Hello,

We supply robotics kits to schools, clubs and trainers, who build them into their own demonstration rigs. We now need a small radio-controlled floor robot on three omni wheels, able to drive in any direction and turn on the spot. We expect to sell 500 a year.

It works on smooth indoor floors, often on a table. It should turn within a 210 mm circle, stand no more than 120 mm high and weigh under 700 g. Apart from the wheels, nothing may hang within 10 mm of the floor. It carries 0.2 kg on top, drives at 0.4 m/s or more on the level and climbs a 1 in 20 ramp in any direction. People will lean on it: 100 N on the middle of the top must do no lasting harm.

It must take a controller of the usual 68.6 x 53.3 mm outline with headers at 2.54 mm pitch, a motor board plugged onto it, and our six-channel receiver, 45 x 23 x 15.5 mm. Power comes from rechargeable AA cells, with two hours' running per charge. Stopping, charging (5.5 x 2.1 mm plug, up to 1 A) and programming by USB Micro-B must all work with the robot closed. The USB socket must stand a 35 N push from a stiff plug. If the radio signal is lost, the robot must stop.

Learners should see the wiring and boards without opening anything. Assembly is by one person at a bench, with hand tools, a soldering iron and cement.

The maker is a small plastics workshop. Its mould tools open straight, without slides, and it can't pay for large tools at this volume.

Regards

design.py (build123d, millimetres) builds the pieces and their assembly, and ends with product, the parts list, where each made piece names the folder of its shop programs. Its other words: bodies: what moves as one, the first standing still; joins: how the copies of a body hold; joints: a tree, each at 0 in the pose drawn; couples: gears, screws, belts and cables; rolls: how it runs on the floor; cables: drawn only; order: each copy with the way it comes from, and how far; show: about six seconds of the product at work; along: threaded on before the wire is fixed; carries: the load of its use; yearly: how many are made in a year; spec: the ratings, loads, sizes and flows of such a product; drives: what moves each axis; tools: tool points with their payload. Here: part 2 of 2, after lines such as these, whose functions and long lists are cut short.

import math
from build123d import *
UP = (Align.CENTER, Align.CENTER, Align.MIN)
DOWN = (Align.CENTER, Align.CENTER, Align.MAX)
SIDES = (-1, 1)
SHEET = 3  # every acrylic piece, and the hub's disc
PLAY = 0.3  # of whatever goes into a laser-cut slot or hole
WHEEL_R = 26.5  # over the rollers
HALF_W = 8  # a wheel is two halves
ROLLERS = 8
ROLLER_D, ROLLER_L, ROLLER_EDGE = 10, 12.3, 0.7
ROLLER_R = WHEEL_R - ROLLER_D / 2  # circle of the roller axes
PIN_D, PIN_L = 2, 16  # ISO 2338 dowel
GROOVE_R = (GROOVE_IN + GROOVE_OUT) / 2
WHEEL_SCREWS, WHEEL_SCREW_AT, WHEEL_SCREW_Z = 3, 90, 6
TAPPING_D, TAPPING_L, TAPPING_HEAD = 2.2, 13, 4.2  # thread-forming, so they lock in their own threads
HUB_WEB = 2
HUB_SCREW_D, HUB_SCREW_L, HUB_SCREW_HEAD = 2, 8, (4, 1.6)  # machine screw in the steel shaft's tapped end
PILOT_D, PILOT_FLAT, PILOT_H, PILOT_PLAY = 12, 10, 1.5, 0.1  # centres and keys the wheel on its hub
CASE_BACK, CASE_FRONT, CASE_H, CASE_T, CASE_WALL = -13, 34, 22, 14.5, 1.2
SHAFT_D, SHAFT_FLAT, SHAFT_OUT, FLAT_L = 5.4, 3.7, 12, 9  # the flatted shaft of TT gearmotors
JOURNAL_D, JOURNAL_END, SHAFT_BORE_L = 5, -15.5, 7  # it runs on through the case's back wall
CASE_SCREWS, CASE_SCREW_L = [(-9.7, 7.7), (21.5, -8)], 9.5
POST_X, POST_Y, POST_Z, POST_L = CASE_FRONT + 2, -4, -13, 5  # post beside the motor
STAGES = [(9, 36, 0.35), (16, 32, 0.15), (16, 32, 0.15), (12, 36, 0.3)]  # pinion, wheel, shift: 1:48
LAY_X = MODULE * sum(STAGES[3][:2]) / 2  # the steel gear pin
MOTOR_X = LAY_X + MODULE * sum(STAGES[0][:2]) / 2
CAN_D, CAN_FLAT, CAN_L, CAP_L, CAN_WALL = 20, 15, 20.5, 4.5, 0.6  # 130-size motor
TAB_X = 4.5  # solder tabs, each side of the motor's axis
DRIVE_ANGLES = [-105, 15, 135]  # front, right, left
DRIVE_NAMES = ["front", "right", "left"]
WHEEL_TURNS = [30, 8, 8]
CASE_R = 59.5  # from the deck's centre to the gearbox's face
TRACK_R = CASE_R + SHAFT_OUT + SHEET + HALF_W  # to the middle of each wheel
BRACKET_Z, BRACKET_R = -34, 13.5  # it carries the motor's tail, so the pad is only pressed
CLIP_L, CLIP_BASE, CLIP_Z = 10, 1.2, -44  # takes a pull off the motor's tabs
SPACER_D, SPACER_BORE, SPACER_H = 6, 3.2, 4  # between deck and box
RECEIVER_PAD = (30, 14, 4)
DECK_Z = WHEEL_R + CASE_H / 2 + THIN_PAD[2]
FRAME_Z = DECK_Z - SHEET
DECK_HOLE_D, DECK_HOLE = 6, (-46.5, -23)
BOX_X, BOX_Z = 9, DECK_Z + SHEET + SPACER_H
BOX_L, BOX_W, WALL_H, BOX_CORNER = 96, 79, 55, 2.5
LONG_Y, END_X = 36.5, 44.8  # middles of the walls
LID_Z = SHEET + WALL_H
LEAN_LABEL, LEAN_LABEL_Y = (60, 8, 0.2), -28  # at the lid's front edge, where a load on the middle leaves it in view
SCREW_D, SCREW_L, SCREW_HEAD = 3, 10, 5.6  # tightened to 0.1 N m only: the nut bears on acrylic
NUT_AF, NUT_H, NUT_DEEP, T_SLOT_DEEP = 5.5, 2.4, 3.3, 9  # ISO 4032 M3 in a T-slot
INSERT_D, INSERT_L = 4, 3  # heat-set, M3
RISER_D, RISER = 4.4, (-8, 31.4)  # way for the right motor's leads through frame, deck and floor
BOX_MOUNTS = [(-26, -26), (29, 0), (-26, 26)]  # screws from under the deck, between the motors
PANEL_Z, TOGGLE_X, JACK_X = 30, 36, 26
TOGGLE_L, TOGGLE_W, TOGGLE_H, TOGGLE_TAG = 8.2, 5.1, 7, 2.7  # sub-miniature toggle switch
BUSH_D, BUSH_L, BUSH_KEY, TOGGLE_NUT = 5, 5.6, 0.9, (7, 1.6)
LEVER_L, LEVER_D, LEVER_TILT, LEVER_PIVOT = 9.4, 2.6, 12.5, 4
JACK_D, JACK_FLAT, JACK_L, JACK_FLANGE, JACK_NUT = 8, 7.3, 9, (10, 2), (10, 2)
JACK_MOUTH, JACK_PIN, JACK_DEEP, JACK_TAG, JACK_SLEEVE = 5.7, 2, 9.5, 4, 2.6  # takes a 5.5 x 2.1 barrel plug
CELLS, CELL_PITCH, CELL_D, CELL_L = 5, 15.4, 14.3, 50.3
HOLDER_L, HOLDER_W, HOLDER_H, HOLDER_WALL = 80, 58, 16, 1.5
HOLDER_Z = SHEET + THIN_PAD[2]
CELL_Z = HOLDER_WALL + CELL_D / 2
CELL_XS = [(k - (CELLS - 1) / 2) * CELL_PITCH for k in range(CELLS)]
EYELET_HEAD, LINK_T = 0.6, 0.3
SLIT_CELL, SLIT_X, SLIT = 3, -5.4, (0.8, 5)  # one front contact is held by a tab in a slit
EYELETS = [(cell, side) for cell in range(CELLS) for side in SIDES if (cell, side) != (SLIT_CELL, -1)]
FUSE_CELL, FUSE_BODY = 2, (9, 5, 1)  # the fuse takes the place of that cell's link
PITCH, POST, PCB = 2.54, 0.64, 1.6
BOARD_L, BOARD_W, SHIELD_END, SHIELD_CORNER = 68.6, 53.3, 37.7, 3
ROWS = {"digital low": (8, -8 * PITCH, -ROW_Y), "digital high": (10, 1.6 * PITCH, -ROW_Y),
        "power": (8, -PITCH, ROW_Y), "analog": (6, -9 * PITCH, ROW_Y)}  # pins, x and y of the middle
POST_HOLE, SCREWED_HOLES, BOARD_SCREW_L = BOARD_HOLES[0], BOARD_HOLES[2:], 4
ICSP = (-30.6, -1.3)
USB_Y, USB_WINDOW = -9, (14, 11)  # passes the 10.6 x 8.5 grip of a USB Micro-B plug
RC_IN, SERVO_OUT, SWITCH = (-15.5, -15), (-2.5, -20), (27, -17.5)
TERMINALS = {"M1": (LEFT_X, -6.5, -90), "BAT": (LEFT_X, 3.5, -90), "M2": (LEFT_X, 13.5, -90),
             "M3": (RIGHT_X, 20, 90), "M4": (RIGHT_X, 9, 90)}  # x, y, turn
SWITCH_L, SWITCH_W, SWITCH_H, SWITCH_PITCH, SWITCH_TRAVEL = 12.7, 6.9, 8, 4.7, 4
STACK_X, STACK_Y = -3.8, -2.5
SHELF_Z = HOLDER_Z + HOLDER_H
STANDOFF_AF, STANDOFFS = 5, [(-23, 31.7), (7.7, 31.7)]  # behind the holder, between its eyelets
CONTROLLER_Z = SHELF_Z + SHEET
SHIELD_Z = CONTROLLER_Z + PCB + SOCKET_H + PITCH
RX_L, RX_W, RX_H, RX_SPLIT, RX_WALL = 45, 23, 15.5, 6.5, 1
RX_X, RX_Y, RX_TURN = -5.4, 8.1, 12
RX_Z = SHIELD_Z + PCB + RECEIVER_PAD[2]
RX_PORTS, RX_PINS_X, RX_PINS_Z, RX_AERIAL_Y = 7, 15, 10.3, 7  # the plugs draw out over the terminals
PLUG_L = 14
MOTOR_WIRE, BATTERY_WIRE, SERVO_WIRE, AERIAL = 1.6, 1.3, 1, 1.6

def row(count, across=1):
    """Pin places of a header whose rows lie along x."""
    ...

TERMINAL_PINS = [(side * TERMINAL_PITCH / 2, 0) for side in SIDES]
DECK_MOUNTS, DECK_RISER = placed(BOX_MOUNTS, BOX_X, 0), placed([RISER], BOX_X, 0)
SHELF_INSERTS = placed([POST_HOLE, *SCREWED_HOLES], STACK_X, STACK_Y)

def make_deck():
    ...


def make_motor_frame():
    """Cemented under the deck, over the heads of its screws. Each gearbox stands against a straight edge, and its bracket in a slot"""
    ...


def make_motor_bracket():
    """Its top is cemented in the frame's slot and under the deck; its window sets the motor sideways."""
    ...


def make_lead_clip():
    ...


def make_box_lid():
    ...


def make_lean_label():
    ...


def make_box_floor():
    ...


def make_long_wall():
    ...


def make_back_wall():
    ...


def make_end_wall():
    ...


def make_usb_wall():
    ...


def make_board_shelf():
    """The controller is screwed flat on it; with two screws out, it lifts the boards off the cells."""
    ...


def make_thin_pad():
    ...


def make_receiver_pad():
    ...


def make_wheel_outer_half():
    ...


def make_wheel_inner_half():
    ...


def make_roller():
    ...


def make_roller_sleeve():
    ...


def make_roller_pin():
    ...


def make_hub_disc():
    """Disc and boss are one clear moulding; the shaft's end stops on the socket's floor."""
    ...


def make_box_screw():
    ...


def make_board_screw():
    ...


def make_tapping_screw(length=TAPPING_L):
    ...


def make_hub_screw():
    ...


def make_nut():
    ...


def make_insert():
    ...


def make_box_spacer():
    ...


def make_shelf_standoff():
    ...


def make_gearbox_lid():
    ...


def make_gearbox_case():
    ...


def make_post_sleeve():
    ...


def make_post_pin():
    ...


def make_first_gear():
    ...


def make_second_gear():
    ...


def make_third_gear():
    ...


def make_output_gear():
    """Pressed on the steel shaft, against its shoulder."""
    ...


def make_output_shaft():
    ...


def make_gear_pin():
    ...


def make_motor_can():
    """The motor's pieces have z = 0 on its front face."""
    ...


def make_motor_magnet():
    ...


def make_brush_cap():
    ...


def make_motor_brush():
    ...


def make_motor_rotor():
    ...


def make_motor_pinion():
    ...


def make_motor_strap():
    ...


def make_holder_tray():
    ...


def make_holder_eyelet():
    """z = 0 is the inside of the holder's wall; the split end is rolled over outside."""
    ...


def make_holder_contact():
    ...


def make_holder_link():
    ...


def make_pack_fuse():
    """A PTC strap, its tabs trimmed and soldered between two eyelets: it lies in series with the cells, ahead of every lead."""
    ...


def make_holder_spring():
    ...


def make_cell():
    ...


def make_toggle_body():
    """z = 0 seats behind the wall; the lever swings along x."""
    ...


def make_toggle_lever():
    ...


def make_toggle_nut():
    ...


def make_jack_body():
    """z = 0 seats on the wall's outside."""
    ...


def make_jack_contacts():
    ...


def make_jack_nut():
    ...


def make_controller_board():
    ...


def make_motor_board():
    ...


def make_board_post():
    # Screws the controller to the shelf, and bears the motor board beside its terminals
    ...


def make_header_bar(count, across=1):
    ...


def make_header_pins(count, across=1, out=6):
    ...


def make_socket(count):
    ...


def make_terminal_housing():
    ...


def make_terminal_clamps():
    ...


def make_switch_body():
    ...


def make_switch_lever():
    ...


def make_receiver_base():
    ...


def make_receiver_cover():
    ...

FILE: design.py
def make_receiver_board():
    with BuildPart() as board:
        with Locations((0, 0, RX_WALL)):
            Box(RX_L - 5, RX_W - 2 * RX_WALL, 2.2, align=UP)
        with Locations((-9, 0, 3.2)):
            Box(14, 14, 2.2, align=UP)  # radio module
        with Locations((5, 0, 3.2)):
            Box(6, 6, 1, align=UP)  # decoder
        with Locations((RX_PINS_X - PITCH / 2, 0, 3.2)):
            Box(PITCH, RX_PORTS * PITCH, RX_PINS_Z + 1.5 * PITCH - 3.2, align=UP)
        with BuildSketch(Plane.YZ.offset(RX_PINS_X)):
            with Locations((0, RX_PINS_Z)), Locations(*row(RX_PORTS, 3)):
                Rectangle(POST, POST)
        extrude(amount=6)
    return board.part


def make_servo_plug():
    with BuildPart() as plug:  # JR servo plug, three ways at 2.54 mm
        Box(3 * PITCH + 0.2, PITCH - 0.04, PLUG_L, align=UP)
        chamfer(plug.edges().filter_by(Axis.Z).group_by(Axis.Y)[-1], 0.5)
        with Locations(*row(3)):
            Box(POST - 0.02, POST - 0.02, 7, align=UP, mode=Mode.SUBTRACT)
            with Locations((0, 0, PLUG_L)):
                Box(1.8, 1.8, 2, align=DOWN, mode=Mode.SUBTRACT)
    return plug.part


# ---------------------------------------------------------------- where everything stands
DRIVES = [Rot(0, 0, angle) * Plane((CASE_R, 0, WHEEL_R), x_dir=(0, 1, 0), z_dir=(1, 0, 0)).location for angle in DRIVE_ANGLES]
RATIOS = [-wheel / pinion for pinion, wheel, _ in STAGES]  # turns of each pinion to one of its wheel


def geared(x, z, stage):
    """Places of what drives that stage, turned with the wheel of its drive."""
    return [drive * Pos(x, 0, z) * Rot(0, 0, turn * math.prod(RATIOS[stage:])) for drive, turn in zip(DRIVES, WHEEL_TURNS)]


SHAFTS = geared(0, 0, 4)
MOTORS = [drive * Pos(MOTOR_X, 0, -CASE_T) for drive in DRIVES]
CLIPS = [motor * Pos(0, FRAME_Z - WHEEL_R, CLIP_Z) * Rot(-90, 0, 0) for motor in MOTORS]
WHEELS = [shaft * Pos(0, 0, TRACK_R - CASE_R) for shaft in SHAFTS]
HALVES = [wheel * Rot(0, 0, -180 / ROLLERS) for wheel in WHEELS]
ROLLER_PLACES = [wheel * Rot(0, 0, 360 * k / ROLLERS) * Pos(ROLLER_R, 0, 0) * Rot(90, 0, 0) for wheel in WHEELS for k in range(ROLLERS)]
BOX = Pos(BOX_X, 0, BOX_Z)
LONG_WALLS = [BOX * Pos(0, side * LONG_Y + SHEET / 2, SHEET + WALL_H / 2) * Rot(90, 0, 0) for side in SIDES]
TOGGLE = BOX * Plane((TOGGLE_X, LONG_Y - SHEET / 2, PANEL_Z), x_dir=(0, 0, -1), z_dir=(0, 1, 0)).location
JACK = BOX * Plane((JACK_X, LONG_Y + SHEET / 2, PANEL_Z), x_dir=(1, 0, 0), z_dir=(0, 1, 0)).location
END_WALLS = [BOX * Pos(side * END_X - SHEET / 2, 0, SHEET + WALL_H / 2) * Plane.YZ.location for side in SIDES]
BOX_SCREWS = [BOX * Pos(0, side * LONG_Y, z) * Rot(flip, 0, 0) for z, flip in ((0, 180), (LID_Z + SHEET, 0)) for side in SIDES]
HOLDER = BOX * Pos(0, 0, HOLDER_Z)
CELL_WAYS = [HOLDER * Pos(x, 0, CELL_Z) * Rot(90 * (-1) ** k, 0, 0) for k, x in enumerate(CELL_XS)]  # +z toward the cell's plus
INSIDE = HOLDER_W / 2 - HOLDER_WALL
CONTACTS = {(cell, side): HOLDER * Pos(x, side * INSIDE, CELL_Z) * Rot(-90 * side, 0, 0) for cell, x in enumerate(CELL_XS) for side in SIDES}
LINKS = [way * Pos(CELL_PITCH / 2, 0, LINK_T - INSIDE) for way in CELL_WAYS[:-1]]
CONTROLLER = BOX * Pos(STACK_X, STACK_Y, CONTROLLER_Z)
SHIELD = BOX * Pos(STACK_X, STACK_Y, SHIELD_Z)
ON_SHIELD = SHIELD * Pos(0, 0, PCB)
SOCKETS = {n: [CONTROLLER * Pos(x, y, PCB) for count, x, y in ROWS.values() if count == n] for n in (6, 8, 10)}
HEADERS = {n: [SHIELD * Pos(x, y) * Rot(180, 0, 0) for count, x, y in ROWS.values() if count == n] for n in (6, 8, 10)}
DOUBLE_HEADERS = [CONTROLLER * Pos(*ICSP, PCB) * Rot(0, 0, 90), ON_SHIELD * Pos(*RC_IN) * Rot(0, 0, 90)]
TERMINAL_PLACES = {name: ON_SHIELD * Pos(x, y) * Rot(0, 0, turn) for name, (x, y, turn) in TERMINALS.items()}
RECEIVER = BOX * Pos(RX_X, RX_Y, RX_Z) * Rot(0, 0, RX_TURN)
PLUGS = [RECEIVER * Pos(RX_PINS_X, side * PITCH, RX_PINS_Z) * Rot(0, 90, 0) for side in (1, -1)]
PLUGS += [DOUBLE_HEADERS[1] * Pos(0, side * PITCH / 2, PITCH) for side in SIDES]

# ---------------------------------------------------------------- leads
RED, BLACK, WHITE = "#c8202e plastic", "black plastic", "white plastic"
FAN, FLAT = 16, 30  # lengths over which the cores of a lead part toward their terminals, and lie untwisted from its start
WAYS = {  # points that each lead passes, from the box's zero
    "front motor": [(17, 0, -12.5), (23, 5, -14), (31, 4.5, -15), (38, -5, -15), (48, -12.5, -12.5), (57, -17, -4.5), (57.5, -23.5, 5),
                    (50.5, -27.5, 10), (45, -29.5, 11.5), (36, -31.5, 11.5), (19.5, -32, 7.5), (2.5, -31.5, 6.5), (-4, -32.5, 14),
                    (-2.5, -33, 20.5), (16.5, -33, 26.5), (31, -31.5, 25.5), (38, -26, 28), (41, -15.5, 33), (41, -6.5, 36),
                    (37, 3.5, 39.5)],
    "right motor": [(-21.5, 21, -13), (-26.5, 23, -18), (-24, 28, -23.5), (-16, 31, -23), (-9.5, 31.4, -17), (*RISER, -9),
                    (*RISER, 3), (-9, 32, 20), (-7.5, 32.5, 38), (1.5, 31, 49), (14.5, 32.5, 55), (30, 33, 56), (39.5, 29.5, 53.5),
                    (41, 22, 46.5), (38, 18.5, 42)],
    "left motor": [(-20.5, -21.5, -13), (-15.5, -25, -18.5), (-15, -21, -26), (-21.5, -12.5, -28.5), (-29.5, -12.5, -28), (-33.5, -20, -26),
                   (-37, -28, -22.5), (-44.5, -30, -20), (-52.5, -25.5, -16), (-55.3, -23.2, -9.5), (DECK_HOLE[0] - BOX_X, DECK_HOLE[1], -5.5),
                   (-53.5, -24, 5.5), (-49, -25.5, 11.5), (-42.5, -24.5, 17), (-40.5, -21, 21), (-41, -13, 29.5), (-42, -10.5, 34), (-40.7, -9.5, 38.3)],
    "plus": [(-19, -33, 10), (-13, -34, 13.5), (-11, -31.8, 19.7), (-10, -26, 20.9), (-4, -23, 21), (10, -23, 21), (18.5, -23, 20.3), (23, -19, 18.3),
             (23, -5, 17), (23, 6, 17.5), (25, 13, 20.3), (31, 15.5, 21.3), (37.5, 13.5, 22.5), (41, 15, 27), (38, 20.5, 30)],
    "switched plus": [(34, 20, 27.8), (28, 16.5, 29.5), (20, 8, 30), (12, -12, 30), (0, -16, 30), (-10, -6, 30), (-16, 10, 30), (-27, 17, 30), (-37, 19, 29), (-41.5, 15, 30), (-42, 8.5, 35.5), (-40, 5.5, 38.5)],
    "minus": [(40, 30.5, 9.5), (42, 16.5, 4.5), (41, -0.5, 5), (42, -25.5, 4), (41, -29, 4), (34.5, -33, 4), (13.5, -33.5, 4), (-8, -34, 4.5),
              (-21.5, -34, 4.5), (-34, -33.5, 4), (-40, -30.5, 5.5), (-42.5, -25, 8), (-41.5, -14.5, 11.5), (-41, 2, 12.5),
              (-42, 19.5, 8.5), (-42, 27, 11), (-42, 33.5, 23), (-42, 30.5, 39), (-42, 23, 41), (-42, 16, 40), (-41.5, 3.5, 40.5),
              (-39.5, 0.5, 40.5)],
    "charge plus": [],
    "charge minus": [(31, 31, 20)],
    "first servo": [(27.5, 17.5, 52.5), (35, 16, 55), (40.5, 9.5, 56), (42.5, -11.5, 51.5), (41.5, -22, 42), (33.5, -26.5, 33.5),
                    (21.5, -28, 30), (7.5, -31, 34.5), (4.5, -30, 42), (3.5, -22.5, 54.5), (-3.5, -17.5, 57), (-9.2, -16.8, 56.9),
                    (-17.5, -17.7, 56.6), (-19.9, -17.7, 54.7)],
    "second servo": [(27.5, 11.5, 51.5), (33.5, 8.5, 50.5), (37.5, -1.5, 44), (37.5, -11, 40), (34.5, -28.5, 36.5), (26, -32.5, 34),
                     (11, -33, 37.5), (1, -32, 46), (-4, -22, 56), (-11.3, -17.7, 56.2), (-15.9, -17.3, 55.8), (-17.4, -17.3, 54.4)],
    "long aerial": [(-30.5, 10.3, 48.3), (-35, 14.5, 52)],
    "short aerial": [(-31, -5.5, 48.4)],
}


def spot(place, *point):
    return (place * Pos(*point)).position


def heading(place, *way):
    return (spot(place, *way) - place.position).normalized()


def listed(vector):
    return [round(v, 3) for v in vector]


def lead(name, d, colours, starts, out, ends, into, held=()):
    """Cores that run side by side along one of the ways, each from its start to its end."""
    first, last = (sum(points, Vector()) / len(points) for points in (starts, ends))
    path = Spline(first, *held, *(spot(BOX, *p) for p in WAYS[name]), last, tangents=(out, into), tangent_scalars=(1, 1))
    count = round(path.length / 2)
    line = [(path @ (k / count), path % (k / count)) for k in range(count + 1)]
    cores = [[point for point, _ in line]]
    if len(colours) > 1:
        across, sides = starts[-1] - first, []
        for _, along in line:
            across = (across - along * across.dot(along)).normalized()
            sides.append(across)
        turn = across.get_signed_angle(ends[-1] - last, line[-1][1])
        fan = lambda run: (1 + math.cos(math.pi * min(run / FAN, 1))) / 2
        half, cores = d * (len(colours) - 1) / 2, [[] for _ in colours]
        for k, ((point, along), side) in enumerate(zip(line, sides)):
            run = path.length * k / count
            spread = half + ((starts[-1] - first).length - half) * fan(run) + ((ends[-1] - last).length - half) * fan(path.length - run)
            side = side.rotate(Axis((0, 0, 0), along), turn * max(run - FLAT, 0) / (path.length - FLAT))
            for n, core in enumerate(cores):
                core.append(point + side * spread * (2 * n / (len(cores) - 1) - 1))
    ways = [[Vector(out), *(b - a for a, b in zip(core, core[2:])), Vector(into)] for core in cores]
    return [{"d": d, "finish": colour, "through": [["chassis", listed(p), listed(w.normalized())] for p, w in zip(core, along)]}
            for colour, core, along in zip(colours, cores, ways)]


def poles(name):
    return [spot(TERMINAL_PLACES[name], x, -1, 3.4) for x, _ in TERMINAL_PINS]


def motor_lead(drive, terminal):
    tabs = [spot(MOTORS[drive], side * TAB_X, 0, -CAN_L - CAP_L - 2.7) for side in SIDES]
    clipped = [spot(CLIPS[drive], 0, y, -CLIP_BASE - MOTOR_WIRE / 2 - sag) for y, sag in ((-9, 3.6), (-2.5, 0.1), (2, 0))]
    return lead(f"{DRIVE_NAMES[drive]} motor", MOTOR_WIRE, (RED, BLACK), tabs, heading(MOTORS[drive], 0, 0, -1),
                poles(terminal), heading(TERMINAL_PLACES[terminal], 0, 1, 0), clipped)


def servo_lead(name, a, b):
    starts, ends = ([spot(PLUGS[n], x, 0, PLUG_L - 1.9) for x, _ in row(3)] for n in (a, b))
    return lead(name, SERVO_WIRE, (WHITE, RED, BLACK), starts, heading(PLUGS[a], 0, 0, 1), ends, heading(PLUGS[b], 0, 0, -1))


def battery_leads():
    def wire(name, colour, start, out, end, into):
        return lead(name, BATTERY_WIRE, (colour,), [start], out, [end], into)

    plus, minus = (spot(CONTACTS[contact], 1.8, 0, HOLDER_WALL + 1.2) for contact in ((0, -1), (CELLS - 1, 1)))
    charge, common, run = (spot(TOGGLE, x, 0, 0.5 - TOGGLE_H - TOGGLE_TAG) for x, _ in row(3))
    pin, sleeve = (spot(JACK, 0, y, 1 - JACK_L - JACK_TAG) for y in (0, JACK_SLEEVE))
    return [*wire("plus", RED, plus, (1, 0, -0.6), common, (0, 1, 0)),
            *wire("switched plus", RED, run, (0, -1, 0), poles("BAT")[0], (1, 0, 0)),
            *wire("minus", BLACK, minus, (1, 0, 0), poles("BAT")[1], (1, 0, 0)),
            *wire("charge plus", RED, charge, (-1, 0, 0), pin, (-1, 0, 0)),
            *wire("charge minus", BLACK, sleeve, (0.6, 0.6, -1), minus, (0, -0.2, -1))]


def aerial(name, side, tip, into):
    root = spot(RECEIVER, 2.5 - RX_L / 2, side * RX_AERIAL_Y, RX_SPLIT)
    return lead(name, AERIAL, ("#d8482e plastic",), [root], heading(RECEIVER, -1, 0, 0), [spot(BOX, *tip)], into)


def harness():
    return [*motor_lead(0, "M4"), *motor_lead(1, "M3"), *motor_lead(2, "M1"), *battery_leads(),
            *servo_lead("first servo", 0, 3), *servo_lead("second servo", 1, 2),
            *aerial("long aerial", 1, (-33, 33, 55.5), (0.3, 1, 0.4)), *aerial("short aerial", -1, (-39, -11, 50.5), (-1, -0.6, 0.5))]


if __name__ == "__main__":
    thin_pad, box_screw, insert, link = make_thin_pad(), make_box_screw(), make_insert(), make_holder_link()

    def copies(piece, places):
        return [place * piece for place in places]

    assembly = Compound(children=[
        Pos(0, 0, DECK_Z) * make_deck(),  # Deck-1
        Pos(0, 0, FRAME_Z) * make_motor_frame(),  # Motor frame-1
        *copies(thin_pad, [d * Pos((CASE_BACK + CASE_FRONT) / 2 + 0.5, CASE_H / 2, -CASE_T / 2) * Rot(-90, 0, 0) for d in DRIVES]),  # Motor pad
        *copies(make_motor_bracket(), [d * Pos(MOTOR_X, 0, BRACKET_Z) for d in DRIVES]),  # Motor bracket
        *copies(make_lead_clip(), CLIPS),  # Lead clip
        *copies(make_gearbox_case(), DRIVES),  # Gearbox case
        *copies(make_gearbox_lid(), DRIVES),  # Gearbox lid
        *copies(make_tapping_screw(CASE_SCREW_L), [d * Pos(x, y, -3) for d in DRIVES for x, y in CASE_SCREWS]),  # Gearbox screw
        *copies(make_post_sleeve(), [d * Pos(POST_X, POST_Y, POST_Z - POST_L) for d in DRIVES]),  # Post sleeve
        *copies(make_post_pin(), [d * Pos(POST_X, POST_Y, POST_Z - POST_L) for d in DRIVES]),  # Post pin
        *copies(make_gear_pin(), [d * Pos(LAY_X, 0) for d in DRIVES]),  # Gear pin
        *copies(make_first_gear(), geared(LAY_X, 0, 1)),  # First gear
        *copies(make_second_gear(), geared(0, 0, 2)),  # Second gear
        *copies(make_third_gear(), geared(LAY_X, 0, 3)),  # Third gear
        *copies(make_output_gear(), SHAFTS),  # Output gear
        *copies(make_output_shaft(), SHAFTS),  # Output shaft
        *copies(make_motor_can(), MOTORS),  # Motor can
        *copies(make_motor_magnet(), [m * Rot(0, 0, a) for m in MOTORS for a in (0, 180)]),  # Motor magnet
        *copies(make_brush_cap(), MOTORS),  # Brush cap
        *copies(make_motor_brush(), [m * Rot(0, 0, a) for m in MOTORS for a in (0, 180)]),  # Motor brush
        *copies(make_motor_rotor(), geared(MOTOR_X, -CASE_T, 0)),  # Motor rotor
        *copies(make_motor_pinion(), geared(MOTOR_X, -CASE_T, 0)),  # Motor pinion
        *copies(make_motor_strap(), MOTORS),  # Motor strap
        *copies(make_hub_disc(), [s * Pos(0, 0, SHAFT_OUT + SHEET) for s in SHAFTS]),  # Hub disc
        *copies(make_wheel_inner_half(), [h * Rot(180, 0, 0) for h in HALVES]),  # Wheel inner half
        *copies(make_wheel_outer_half(), HALVES),  # Wheel outer half
        *copies(make_tapping_screw(), [h * Rot(0, 0, WHEEL_SCREW_AT + 360 * k / WHEEL_SCREWS) * Pos(GROOVE_R, 0, WHEEL_SCREW_Z) for h in HALVES for k in range(WHEEL_SCREWS)]),  # Wheel screw
        *copies(make_hub_screw(), [w * Pos(0, 0, HUB_WEB - PILOT_H - HALF_W) for w in WHEELS]),  # Hub screw
        *copies(make_roller(), ROLLER_PLACES),  # Roller
        *copies(make_roller_sleeve(), ROLLER_PLACES),  # Roller sleeve
        *copies(make_roller_pin(), [r * Pos(0, 0, -PIN_L / 2) for r in ROLLER_PLACES]),  # Roller pin
        *copies(make_box_spacer(), [BOX * Pos(x, y, -SPACER_H) for x, y in BOX_MOUNTS]),  # Box spacer
        *copies(box_screw, [Pos(x, y, DECK_Z) * Rot(180, 0, 0) for x, y in DECK_MOUNTS]),  # Deck screw
        BOX * make_box_floor(),  # Box floor-1
        *copies(insert, [*(BOX * Pos(x, y) * Rot(180, 0, 0) for x, y in BOX_MOUNTS), *(BOX * Pos(x, y, CONTROLLER_Z) for x, y in SHELF_INSERTS)]),  # Insert
        LONG_WALLS[0] * make_long_wall(),  # Long wall-1
        LONG_WALLS[1] * make_back_wall(),  # Back wall-1
        TOGGLE * make_toggle_body(),  # Toggle body-1
        TOGGLE * make_toggle_lever(),  # Toggle lever-1
        TOGGLE * Pos(0, 0, SHEET) * make_toggle_nut(),  # Toggle nut-1
        JACK * make_jack_body(),  # Jack body-1
        JACK * make_jack_contacts(),  # Jack contacts-1
        JACK * Pos(0, 0, -SHEET - JACK_NUT[1]) * Rot(0, 0, 90) * make_jack_nut(),  # Jack nut-1
        END_WALLS[0] * make_end_wall(),  # End wall-1
        END_WALLS[1] * make_usb_wall(),  # USB wall-1
        BOX * Pos(0, 0, LID_Z) * make_box_lid(),  # Box lid-1
        BOX * Pos(0, LEAN_LABEL_Y, LID_Z + SHEET) * make_lean_label(),  # Lean label-1
        *copies(box_screw, BOX_SCREWS),  # Box screw
        *copies(make_nut(), [s * Pos(0, 0, -SHEET - NUT_DEEP - NUT_H) * Rot(0, 0, 90) for s in BOX_SCREWS]),  # Nut
        *copies(thin_pad, [BOX * Pos(0, side * 15, SHEET) for side in SIDES]),  # Holder pad
        HOLDER * make_holder_tray(),  # Holder tray-1
        *copies(make_holder_eyelet(), [CONTACTS[contact] for contact in EYELETS]),  # Holder eyelet
        CONTACTS[SLIT_CELL, -1] * make_holder_contact(),  # Holder contact-1
        *copies(link, [place for cell, place in enumerate(LINKS) if cell != FUSE_CELL]),  # Holder link
        LINKS[FUSE_CELL] * make_pack_fuse(),  # Pack fuse-1
        *copies(make_holder_spring(), [w * Pos(0, 0, EYELET_HEAD - INSIDE) for w in CELL_WAYS]),  # Holder spring
        *copies(make_cell(), [w * Pos(0, 0, INSIDE - EYELET_HEAD - CELL_L) for w in CELL_WAYS]),  # Cell
        *copies(make_shelf_standoff(), [BOX * Pos(x, y, SHEET) for x, y in STANDOFFS]),  # Shelf standoff
        *copies(box_screw, [BOX * Pos(x, y, z) * Rot(flip, 0, 0) for z, flip in ((0, 180), (CONTROLLER_Z, 0)) for x, y in STANDOFFS]),  # Shelf screw
        BOX * Pos(0, 0, SHELF_Z) * make_board_shelf(),  # Board shelf-1
        *copies(make_board_screw(), [CONTROLLER * Pos(x, y, PCB) for x, y in SCREWED_HOLES]),  # Board screw
        CONTROLLER * make_controller_board(),  # Controller board-1
        *copies(make_socket(6), SOCKETS[6]),  # Socket 6
        *copies(make_socket(8), SOCKETS[8]),  # Socket 8
        *copies(make_socket(10), SOCKETS[10]),  # Socket 10
        CONTROLLER * Pos(*POST_HOLE, PCB) * make_board_post(),  # Board post-1
        SHIELD * make_motor_board(),  # Motor board-1
        *copies(make_header_bar(6), HEADERS[6]),  # Header bar 6
        *copies(make_header_pins(6), HEADERS[6]),  # Header pins 6
        *copies(make_header_bar(8), HEADERS[8]),  # Header bar 8
        *copies(make_header_pins(8), HEADERS[8]),  # Header pins 8
        *copies(make_header_bar(10), HEADERS[10]),  # Header bar 10
        *copies(make_header_pins(10), HEADERS[10]),  # Header pins 10
        *copies(make_header_bar(3, 2), DOUBLE_HEADERS),  # Double header bar
        *copies(make_header_pins(3, 2), DOUBLE_HEADERS),  # Double header pins
        ON_SHIELD * Pos(*SERVO_OUT) * make_header_bar(6),  # Servo header bar-1
        ON_SHIELD * Pos(*SERVO_OUT) * make_header_pins(6, out=9),  # Servo header pins-1
        *copies(make_terminal_housing(), TERMINAL_PLACES.values()),  # Terminal housing
        *copies(make_terminal_clamps(), TERMINAL_PLACES.values()),  # Terminal clamps
        ON_SHIELD * Pos(*SWITCH) * make_switch_body(),  # Switch body-1
        ON_SHIELD * Pos(*SWITCH) * make_switch_lever(),  # Switch lever-1
        RECEIVER * Pos(0, 0, -RECEIVER_PAD[2]) * make_receiver_pad(),  # Receiver pad-1
        RECEIVER * make_receiver_base(),  # Receiver base-1
        RECEIVER * make_receiver_board(),  # Receiver board-1
        RECEIVER * make_receiver_cover(),  # Receiver cover-1
        *copies(make_servo_plug(), PLUGS),  # Servo plug
    ])


def names(piece, count, group=0):
    """The copies of a piece in one of its equal groups."""
    return [f"{piece}-{group * count + k + 1}" for k in range(count)]


def bought(name, material, finish, grams, **more):
    return {"bought": name, "material": material, "finish": finish, "grams": grams, **more}


def made(folder, material, finish):
    return {"folder": folder, "material": material, "finish": finish}


def thread(male, d, pitch, start, end):
    return {"male": male, "d": d, "pitch": pitch, "from": [0, 0, start], "to": [0, 0, end]}


def hinge(name, on, place):
    return {"name": name, "type": "hinge", "on": on, "moves": name, "at": listed(place.position), "axis": [round(v, 6) for v in heading(place, 0, 0, 1)]}


def put(copies, way, travel):
    return {"put": [copies] if isinstance(copies, str) else copies, "from": [round(v, 6) for v in way], "travel": travel}


def glide(distance, seconds):
    """The wheels take the course's part across their axles, the rollers its part along them."""
    rollers = {f"{side} roller {k + 1}": round(math.degrees(-distance * COURSE.dot(heading(drive, 0, 0, 1)) / (ROLLER_D / 2)))
               for side, drive in zip(DRIVE_NAMES[1:], DRIVES[1:]) for k in range(ROLLERS)}
    return {"move": {"roll": distance, **rollers}, "seconds": seconds}


GEARMOTOR = "TT gear motor 1:48, 3-6 V, 200 rpm, 1 A stalled, motor beside the shaft, steel output shaft tapped M2"
HOLDER_UNIT = "battery holder 5 x AA, 80 x 58 x 16, leads, 6 V"
RECEIVER_UNIT = "radio-control receiver 2.4 GHz, 6 channels and CPPM, 5 V 0.2 W"
TERMINAL_UNIT = "PCB screw terminal KF301, 2 poles, 5 mm pitch, 10 A"
SWITCH_UNIT = "slide switch SPDT, 3 A, 12.7 x 6.9, 4 mm travel, lever 4"
TOGGLE_UNIT = "sub-miniature toggle switch M5, on-on, SPDT, 3 A 28 V DC"
JACK_UNIT = "DC barrel socket, panel 5.5 x 2.1, M8, 12 V 2 A"
GEARMOTOR_PIECES = {  # copies in one unit, material, finish, grams
    "Gearbox case": (1, "abs", "#d2c232 plastic", 4.8), "Gearbox lid": (1, "abs", "#d2c232 plastic", 2.5),
    "Gearbox screw": (2, "zinc steel", "blackened steel", 0.4), "Post sleeve": (1, "nylon", "white plastic", 0.04),
    "Post pin": (1, "steel", "steel", 0.05), "Gear pin": (1, "steel", "steel", 0.33),
    "First gear": (1, "pom", "white plastic", 0.9), "Second gear": (1, "pom", "white plastic", 0.75),
    "Third gear": (1, "pom", "white plastic", 0.75), "Output gear": (1, "nylon", "white plastic", 0.9),
    "Output shaft": (1, "steel", "steel", 4.1),
    "Motor can": (1, "zinc steel", "zinc steel", 6), "Motor magnet": (2, "ferrite", "dark grey paint", 2.2),
    "Brush cap": (1, "nylon", "black plastic", 0.7), "Motor brush": (2, "phosphor bronze", "copper", 0.07),
    "Motor rotor": (1, "steel", "copper", 6.5), "Motor pinion": (1, "pom", "white plastic", 0.05), "Motor strap": (1, "pc", "clear", 0.35)}
TRAIN = [("rotor", "Motor pinion", MOTOR_X), ("first gear", "First gear", LAY_X), ("second gear", "Second gear", 0),
         ("third gear", "Third gear", LAY_X), ("wheel", "Output gear", 0)]
STALL, RPM = 0.08, 200  # N m and free speed at the wheel, on 6 V
TOP, BOTTOM, FRONT, BACK = (0, 0, 1), (0, 0, -1), (0, -1, 0), (0, 1, 0)
ALL_HEADERS = {"6": 1, "8": 2, "10": 1}
FLOOR_INSERTS, BOARD_INSERTS = names("Insert", len(BOX_MOUNTS)), names("Insert", len(SHELF_INSERTS), 1)
BUSH_WAY, LEVER_WAY = (BUSH_L + PLAY) * heading(TOGGLE, 0, 0, 1), 2 * LEVER_L * heading(TOGGLE * Rot(0, -LEVER_TILT, 0), 0, 0, 1)
COURSE, RUN = heading(DRIVES[0], 1, 0, 0), 170  # sideways: the front wheel at full speed, the others at half

bodies, joints, couples, drives, joins, drive_steps = {"chassis": ["Deck-1"]}, [], [], [], [], []
for n, side in enumerate(DRIVE_NAMES):
    i, out = n + 1, heading(DRIVES[n], 0, 0, 1)
    wheel, screws = f"{side} wheel", names("Wheel screw", WHEEL_SCREWS, n)
    for part, piece, x in TRAIN:
        bodies[f"{side} {part}"] = [f"{piece}-{i}"]
        joints.append(hinge(f"{side} {part}", "chassis", DRIVES[n] * Pos(x, 0)))
    bodies[f"{side} rotor"] += [f"Motor rotor-{i}"]
    bodies[wheel] += [*screws, *(f"{piece}-{i}" for piece in ("Output shaft", "Hub disc", "Wheel inner half", "Wheel outer half", "Hub screw")), *names("Roller pin", ROLLERS, n)]
    for stage in reversed(range(len(STAGES))):
        (fast, pinion, _), (slow, gear, _) = TRAIN[stage:stage + 2]
        couples.append({"follows": f"{side} {fast}", "drive": f"{side} {slow}", "ratio": RATIOS[stage], "between": [f"{pinion}-{i}", f"{gear}-{i}"]})
    drives.append({"joint": wheel, "by": [f"Motor can-{i}", f"Motor rotor-{i}"], "rated": STALL / 4, "peak": STALL, "speed": 6 * RPM, "brake": False})
    joins += [[f"Motor pad-{i}", other, "glue"] for other in ("Deck-1", f"Gearbox case-{i}", f"Gearbox lid-{i}")]
    joins += [[f"Motor bracket-{i}", other, "glue"] for other in ("Deck-1", "Motor frame-1")]
    joins += [[f"Lead clip-{i}", "Motor frame-1", "glue"], [f"Hub disc-{i}", f"Wheel inner half-{i}", "glue"], [f"Hub disc-{i}", f"Output shaft-{i}", "press"]]
    rollers = range(n * ROLLERS + 1, (n + 1) * ROLLERS + 1)
    for k in rollers:
        roller, axis = f"{side} roller {k - n * ROLLERS}", heading(ROLLER_PLACES[k - 1], 0, 0, 1)
        bodies[roller] = [f"Roller-{k}", f"Roller sleeve-{k}"]
        joints.append(hinge(roller, wheel, ROLLER_PLACES[k - 1]))
        joins.append([f"Roller-{k}", f"Roller sleeve-{k}", "overmould"])
        # Roller and sleeve leave the mould as one piece
        drive_steps.append({"group": roller, "steps": [{"put": [f"Roller sleeve-{k}"]}, put(f"Roller-{k}", axis, 20), put(f"Roller pin-{k}", axis, 20)]})
    drive_steps += [
        {"group": wheel, "steps": [{"put": [f"Wheel inner half-{i}"]}, *(put(f"@{side} roller {k + 1}", out, 15) for k in range(ROLLERS)),
                                   put(f"Wheel outer half-{i}", out, 15), put(screws, out, 15), put(f"Hub disc-{i}", -out, 10)]},
        {"group": f"{side} drive", "steps": [{"put": [copy for piece, (count, *_) in GEARMOTOR_PIECES.items() for copy in names(piece, count, n)]},
                                             put(f"Motor bracket-{i}", -out, 20), put(f"Motor pad-{i}", TOP, 10)]},
        put(f"@{side} drive", BOTTOM, 30), put(f"Lead clip-{i}", BOTTOM, 30),
        put(f"@{wheel}", out, 20), put(f"Hub screw-{i}", out, 40)]

# The motor board's own switch stays on while the lid is shut
bodies["stop switch"] = ["Toggle lever-1"]
joints.append({**hinge("stop switch", "chassis", TOGGLE * Pos(0, 0, LEVER_PIVOT) * Rot(-90, 0, 0)), "range": [0, 2 * LEVER_TILT]})
bodies["power switch"] = ["Switch lever-1"]
joints.append({"name": "power switch", "type": "slide", "on": "chassis", "moves": "power switch",
               "at": listed(spot(ON_SHIELD, *SWITCH, SWITCH_H)), "axis": [1, 0, 0], "range": [0, SWITCH_TRAVEL]})
joins += [["Motor frame-1", "Deck-1", "glue"], *([copy, "Box floor-1", "press"] for copy in FLOOR_INSERTS), *([copy, "Board shelf-1", "press"] for copy in BOARD_INSERTS)]
joins += [[pad, other, "glue"] for pad in names("Holder pad", 2) for other in ("Box floor-1", "Holder tray-1")]
joins += [[cell, "Holder tray-1", "snap"] for cell in names("Cell", CELLS)]
joins += [["Pack fuse-1", f"Holder eyelet-{EYELETS.index((cell, 1)) + 1}", "solder"] for cell in (FUSE_CELL, FUSE_CELL + 1)]
joins += [["Receiver pad-1", "Motor board-1", "glue"], ["Receiver pad-1", "Receiver base-1", "glue"], ["Lean label-1", "Box lid-1", "glue"]]
# Pins in their sockets and plugs are held by sprung contacts, not by a press fit, and pull off by hand
for size, count in ALL_HEADERS.items():
    for socket, pins in zip(names(f"Socket {size}", count), names(f"Header pins {size}", count)):
        joins += [[socket, "Controller board-1", "solder"], [pins, "Motor board-1", "solder"], [pins, socket, "press"]]
joins += [["Double header pins-1", "Controller board-1", "solder"], ["Servo header bar-1", "Servo header pins-1", "press"],
          *([copy, "Motor board-1", "solder"] for copy in ("Double header pins-2", "Servo header pins-1", "Switch body-1", *names("Terminal clamps", len(TERMINALS)))),
          *([plug, pins, "press"] for plug, pins in zip(names("Servo plug", 4), 2 * ["Receiver board-1"] + 2 * ["Double header pins-2"]))]

product = {
    "name": "Three-wheel omni-wheel robot",
    "yearly": 500,
    "pieces": {
        "Deck": made("deck", "acrylic", "clear"),
        "Motor frame": made("motor_frame", "acrylic", "clear"),
        "Motor bracket": made("motor_bracket", "acrylic", "clear"),
        "Box floor": made("box_floor", "acrylic", "clear"),
        "Box lid": made("box_lid", "acrylic", "clear"),
        "Long wall": made("long_wall", "acrylic", "clear"),
        "Back wall": made("back_wall", "acrylic", "clear"),
        "End wall": made("end_wall", "acrylic", "clear"),
        "USB wall": made("usb_wall", "acrylic", "clear"),
        "Board shelf": made("board_shelf", "acrylic", "clear"),
        "Hub disc": made("hub_disc", "PC", "clear"),
        "Wheel outer half": made("wheel_outer_half", "ABS", "black plastic"),
        "Wheel inner half": made("wheel_inner_half", "ABS", "black plastic"),
        "Roller": made("roller", "TPE", "#cfc6ac plastic"),
        "Roller sleeve": made("roller_sleeve", "brass C260", "brass"),
        "Motor pad": made("thin_pad", "foam", "#2b2825 plastic"),  # every pad is adhesive foam
        "Holder pad": made("thin_pad", "foam", "#2b2825 plastic"),
        "Receiver pad": made("receiver_pad", "foam", "#2b2825 plastic"),
        "Controller board": made("controller_board", "FR4", "#16181e plastic"),

        "Motor board": made("motor_board", "FR4", "#1c2452 plastic"),
        "Roller pin": {"bought": f"ISO2338 {PIN_D}x{PIN_L}"},
        "Wheel screw": {"bought": f"TAPPING {TAPPING_D}x{TAPPING_L}", "finish": "blackened steel"},
        "Hub screw": bought(f"pan head machine screw M{HUB_SCREW_D} x {HUB_SCREW_L}, steel, with locking patch", "zinc steel", "zinc steel", 0.3,
                            threads=[thread(True, HUB_SCREW_D, 0.4, 0, -HUB_SCREW_L)]),
        **{piece: {"bought": f"ISO7045 M{SCREW_D}x{SCREW_L}"} for piece in ("Box screw", "Deck screw", "Shelf screw")},
        "Board screw": bought(f"nylon pan head screw M{SCREW_D} x {BOARD_SCREW_L}", "nylon", "black plastic", 0.07, threads=[thread(True, SCREW_D, 0.5, 0, -BOARD_SCREW_L)]),
        "Insert": {"bought": f"INSERT M{SCREW_D}x{INSERT_L}"},
        "Box spacer": bought("round spacer M3 x 4, bore 3.2, outside 6, nylon", "pa6", "natural white nylon", 0.092),
        "Shelf standoff": bought("hexagon standoff M3 x 17, tapped through, 5 across flats, brass", "brass", "brass", 2.3,
                                 threads=[thread(False, SCREW_D, 0.5, 0, SHELF_Z - SHEET)]),
        "Nut": {"bought": f"ISO4032 M{SCREW_D}"},
        **{piece: bought(GEARMOTOR, *rest) for piece, (_, *rest) in GEARMOTOR_PIECES.items()},
        "Gearbox screw": bought(GEARMOTOR, *GEARMOTOR_PIECES["Gearbox screw"][1:],
                                threads=[thread(True, TAPPING_D, -0.8, 0, -CASE_SCREW_L)]),
        "Output shaft": bought(GEARMOTOR, *GEARMOTOR_PIECES["Output shaft"][1:],
                               threads=[thread(False, HUB_SCREW_D, 0.4, SHAFT_OUT - SHAFT_BORE_L + 1, SHAFT_OUT)]),
        "Cell": bought("CELL AA", "nickel-metal hydride 1.2 V 1900 mAh", "white plastic", 27),
        "Holder tray": bought(HOLDER_UNIT, "abs", "black plastic", 12),
        "Holder eyelet": bought(HOLDER_UNIT, "brass, nickel plated", "nickel", 0.2),
        "Holder contact": bought(HOLDER_UNIT, "steel, nickel plated", "nickel", 0.15),
        "Pack fuse": bought("PTC strap fuse for battery packs, holds 2.6 A, trips at 5.2 A, 15 V", "nickel and polymer", "nickel", 0.2),
        "Toggle body": bought(TOGGLE_UNIT, "brass and thermoset plastic", "nickel", 1.4, threads=[thread(True, BUSH_D, 0.5, 0, BUSH_L)]),
        "Toggle lever": bought(TOGGLE_UNIT, "brass", "chrome", 0.5),
        "Toggle nut": bought("panel nut M5 x 0.5, 7 across flats", "brass", "nickel", 0.3, threads=[thread(False, BUSH_D, 0.5, 0, TOGGLE_NUT[1])]),
        "Jack body": bought(JACK_UNIT, "pa6, glass-filled", "black plastic", 0.6, threads=[thread(True, JACK_D, 0.75, 0, -JACK_L)]),
        "Jack contacts": bought(JACK_UNIT, "brass, nickel plated", "nickel", 0.3),
        "Jack nut": bought("panel nut M8 x 0.75, 10 across flats", "brass", "nickel", 0.62, threads=[thread(False, JACK_D, 0.75, 0, JACK_NUT[1])]),
        "Holder link": bought(HOLDER_UNIT, "steel, nickel plated", "nickel", 0.05),
        "Holder spring": bought(HOLDER_UNIT, "spring steel, nickel plated", "nickel", 0.1, flexible=True),
        **{f"Socket {size}": bought(f"shield socket strip, {size} contacts at 2.54 mm, 3 A", "pbt, glass-filled", "black plastic", 0.043 * int(size)) for size in ALL_HEADERS},
        **{f"{piece} {part}{size}": bought(f"pin strip {pattern} at 2.54 mm, {kind}, 3 A", material, finish, grams * count)
           for piece, size, pattern, kind, count in (*(("Header", f" {size}", f"1x{size}", "straight", int(size)) for size in ALL_HEADERS),
                                                     ("Double header", "", "2x3", "straight", 6), ("Servo header", "", "1x6", "long pins", 6))
           for part, material, finish, grams in (("bar", "pbt, glass-filled", "black plastic", 0.02), ("pins", "brass, gold flash", "gold", 0.04))},
        "Terminal housing": bought(TERMINAL_UNIT, "pa66", "#2379b8 plastic", 0.52),
        "Terminal clamps": bought(TERMINAL_UNIT, "brass, tinned", "tin", 1.24),
        "Switch body": bought(SWITCH_UNIT, "zinc steel", "nickel", 1.54),
        "Switch lever": bought(SWITCH_UNIT, "pom", "black plastic", 0.3),
        "Receiver base": bought(RECEIVER_UNIT, "pc", "#f08812 plastic", 1.8),  # the case is translucent
        "Receiver cover": bought(RECEIVER_UNIT, "pc", "#f08812 plastic", 2.5),
        "Receiver board": bought(RECEIVER_UNIT, "FR4", "#2f5a2a plastic", 5),
        "Lead clip": bought("self-adhesive wire clip 10 x 10", "nylon", "black plastic", 0.15),
        "Board post": bought("male-female hexagon standoff M3 x 11 + 4, nylon", "nylon", "black plastic", 0.3, threads=[thread(True, SCREW_D, 0.5, 0, -BOARD_SCREW_L)]),
        "Servo plug": bought("servo lead plug, 3 poles, 2.54 mm pitch", "pbt", "black plastic", 0.4),
        "Lean label": bought("printed label 60 x 8, self-adhesive: LEAN ONLY ON THE MIDDLE", "polyester", "#f2c81e plastic", 0.13),
    },
    "bodies": bodies,
    "joints": joints,
    "couples": couples,
    "drives": drives,
    "joins": joins,
    # It has no tool: a load rides on the lid
    "tools": [{"on": "Box lid-1", "at": listed(spot(BOX, 0, 0, LID_Z + SHEET)), "payload_kg": 0.2}],
    "carries": [{"on": ["Box lid-1"], "newtons": 2}],
    # Rails: 6 V, 3 A peak, from five NiMH cells with the pack fuse between them. The red lead goes to the stop switch in the back wall,
    #   and on to BAT, the board's switch SW1 and fuse F1; the black lead goes straight to BAT.
    #   Charging: with the stop switch down, the charge socket (centre plus) lies across the cells, for a NiMH pack charger of up to 1 A.
    #   D2 trips the fuse if the battery is reversed, and a divider on A3 tells the controller when the cells are down to 1 V.
    #   The program is to stop the drives when the radio falls silent.
    #   The 6 V rail feeds both bridges and the controller's VIN. 5 V, 0.4 A, from U3 on the motor board: bridge logic and receiver.
    #   5 V, 0.4 A, from U2 on the controller: its processor.
    # Left motor: U1 channel B, M1, pair through the left port and the deck. Front motor: U2 channel A, M4, pair through the right port.
    # Right motor: U2 channel B, M3, pair through the box floor. Each stalls at 1 A on a bridge of 1.2 A, 3.2 A peak. M2 is spare.
    #   Each channel has a resettable fuse (F2 to F5) that holds the 0.37 A of rated torque, and trips from 0.8 A when its motor stalls.
    # Each pair is held by a clip under the frame, beside its motor. Every lead has the slack for the shelf to rise to the box's rim,
    #   where the terminals are wired and the cells are renewed; the left pair's lies in a loop under the deck.
    # Receiver: two servo leads to RC IN, the first with all channels as CPPM. There are no brakes, encoders or sensors.
    "cables": harness(),
    "order": [
        {"put": ["Deck-1"]},
        {"group": "back wall", "steps": [{"put": ["Back wall-1"]}, put(["Jack body-1", "Jack contacts-1"], BACK, 20), put("Jack nut-1", FRONT, 15),
                                         {"put": ["Toggle body-1", "Toggle lever-1"], "path": [listed(-BUSH_WAY), listed(-LEVER_WAY)]},
                                         {"put": ["Toggle nut-1"], "path": [listed(BUSH_WAY / 2), listed(LEVER_WAY)]}]},
        {"group": "walls", "steps": [{"put": ["Long wall-1"]}, put(["End wall-1", "USB wall-1"], BACK, 10), put("@back wall", BACK, 15),
                                     put(["Nut-1", "Nut-3"], FRONT, 10), put(["Nut-2", "Nut-4"], BACK, 10)]},
        {"group": "holder", "steps": [
            {"put": ["Holder tray-1", "Holder contact-1", *names("Holder eyelet", len(EYELETS)), *names("Holder link", CELLS - 2), *names("Holder spring", CELLS)]},
            {"put": ["Pack fuse-1"], "path": [[0, -1, 0], [0, 0, 20]]}]},
        {"group": "box", "steps": [{"put": ["Box floor-1"]}, put(FLOOR_INSERTS, BOTTOM, 10), put(names("Shelf standoff", 2), TOP, 10), put(names("Shelf screw", 2), BOTTOM, 15),
                                   put(names("Holder pad", 2), TOP, 25), put("@holder", TOP, 25), put("@walls", TOP, 30), put(names("Box screw", 2), BOTTOM, 15)]},
        put(names("Box spacer", len(BOX_MOUNTS)), TOP, 10), put("@box", TOP, 20), put(names("Deck screw", len(BOX_MOUNTS)), BOTTOM, 15),
        put("Motor frame-1", BOTTOM, 10),
        *drive_steps,
        put(names("Cell", CELLS), TOP, 70),
        {"group": "motor board", "steps": [
            {"put": ["Motor board-1"]},
            *(put([f"Header bar {size}-{k + 1}", f"Header pins {size}-{k + 1}"], BOTTOM, 10) for size, count in ALL_HEADERS.items() for k in range(count)),
            *(put([f"Terminal housing-{k + 1}", f"Terminal clamps-{k + 1}"], TOP, 15) for k in range(len(TERMINALS))),
            put(["Double header bar-2", "Double header pins-2"], TOP, 10), put(["Servo header bar-1", "Servo header pins-1"], TOP, 10),
            put(["Switch body-1", "Switch lever-1"], TOP, 10)]},
        {"group": "receiver", "steps": [{"put": ["Receiver base-1", "Receiver board-1", "Receiver cover-1"]}, put(names("Servo plug", 2), heading(RECEIVER, 1, 0, 0), 15)]},
        {"group": "shelf", "steps": [{"put": ["Board shelf-1"]}, put(BOARD_INSERTS, TOP, 10)]},
        {"group": "stack", "steps": [
            {"put": ["Controller board-1"]},
            *(put(socket, TOP, 10) for size, count in ALL_HEADERS.items() for socket in names(f"Socket {size}", count)),
            put(["Double header bar-1", "Double header pins-1"], TOP, 10), put("@shelf", BOTTOM, 10),
            put("Board post-1", TOP, 15), put(names("Board screw", len(SCREWED_HOLES)), TOP, 15), put("@motor board", TOP, 15),
            put("Receiver pad-1", TOP, 15), put("@receiver", TOP, 20), put("Servo plug-3", TOP, 20), put("Servo plug-4", TOP, 20)]},
        put("@stack", TOP, 60),
        put(names("Shelf screw", 2, 1), TOP, 60),
        put("Box lid-1", TOP, 15),
        put(names("Box screw", 2, 1), TOP, 15),
        put("Lean label-1", TOP, 15),
    ],
    "rolls": {"along": listed(COURSE),
              "wheels": [[f"{side} wheel", *names("Roller", ROLLERS, n)] for n, side in enumerate(DRIVE_NAMES)]},
    "show": [glide(RUN, 1.5), glide(-RUN, 3), glide(0, 1.5)],
    "spec": {"grams": 595, "volts": 6, "watts": 3.5, "run_hours": 2,  # estimates
             "loads": [*({"joint": f"{side} wheel", "newton_metres": STALL} for side in DRIVE_NAMES),
                       {"on": "Box lid-1", "newtons": 100, "way": BOTTOM, "at": listed(spot(BOX, 0, 0, LID_Z + SHEET))},  # a hand leaning on it
                       {"on": "Controller board-1", "newtons": 35, "way": [-1, 0, 0], "at": listed(spot(CONTROLLER, BOARD_L / 2, USB_Y, PCB))}]},  # the stiffest USB Micro-B plug
}
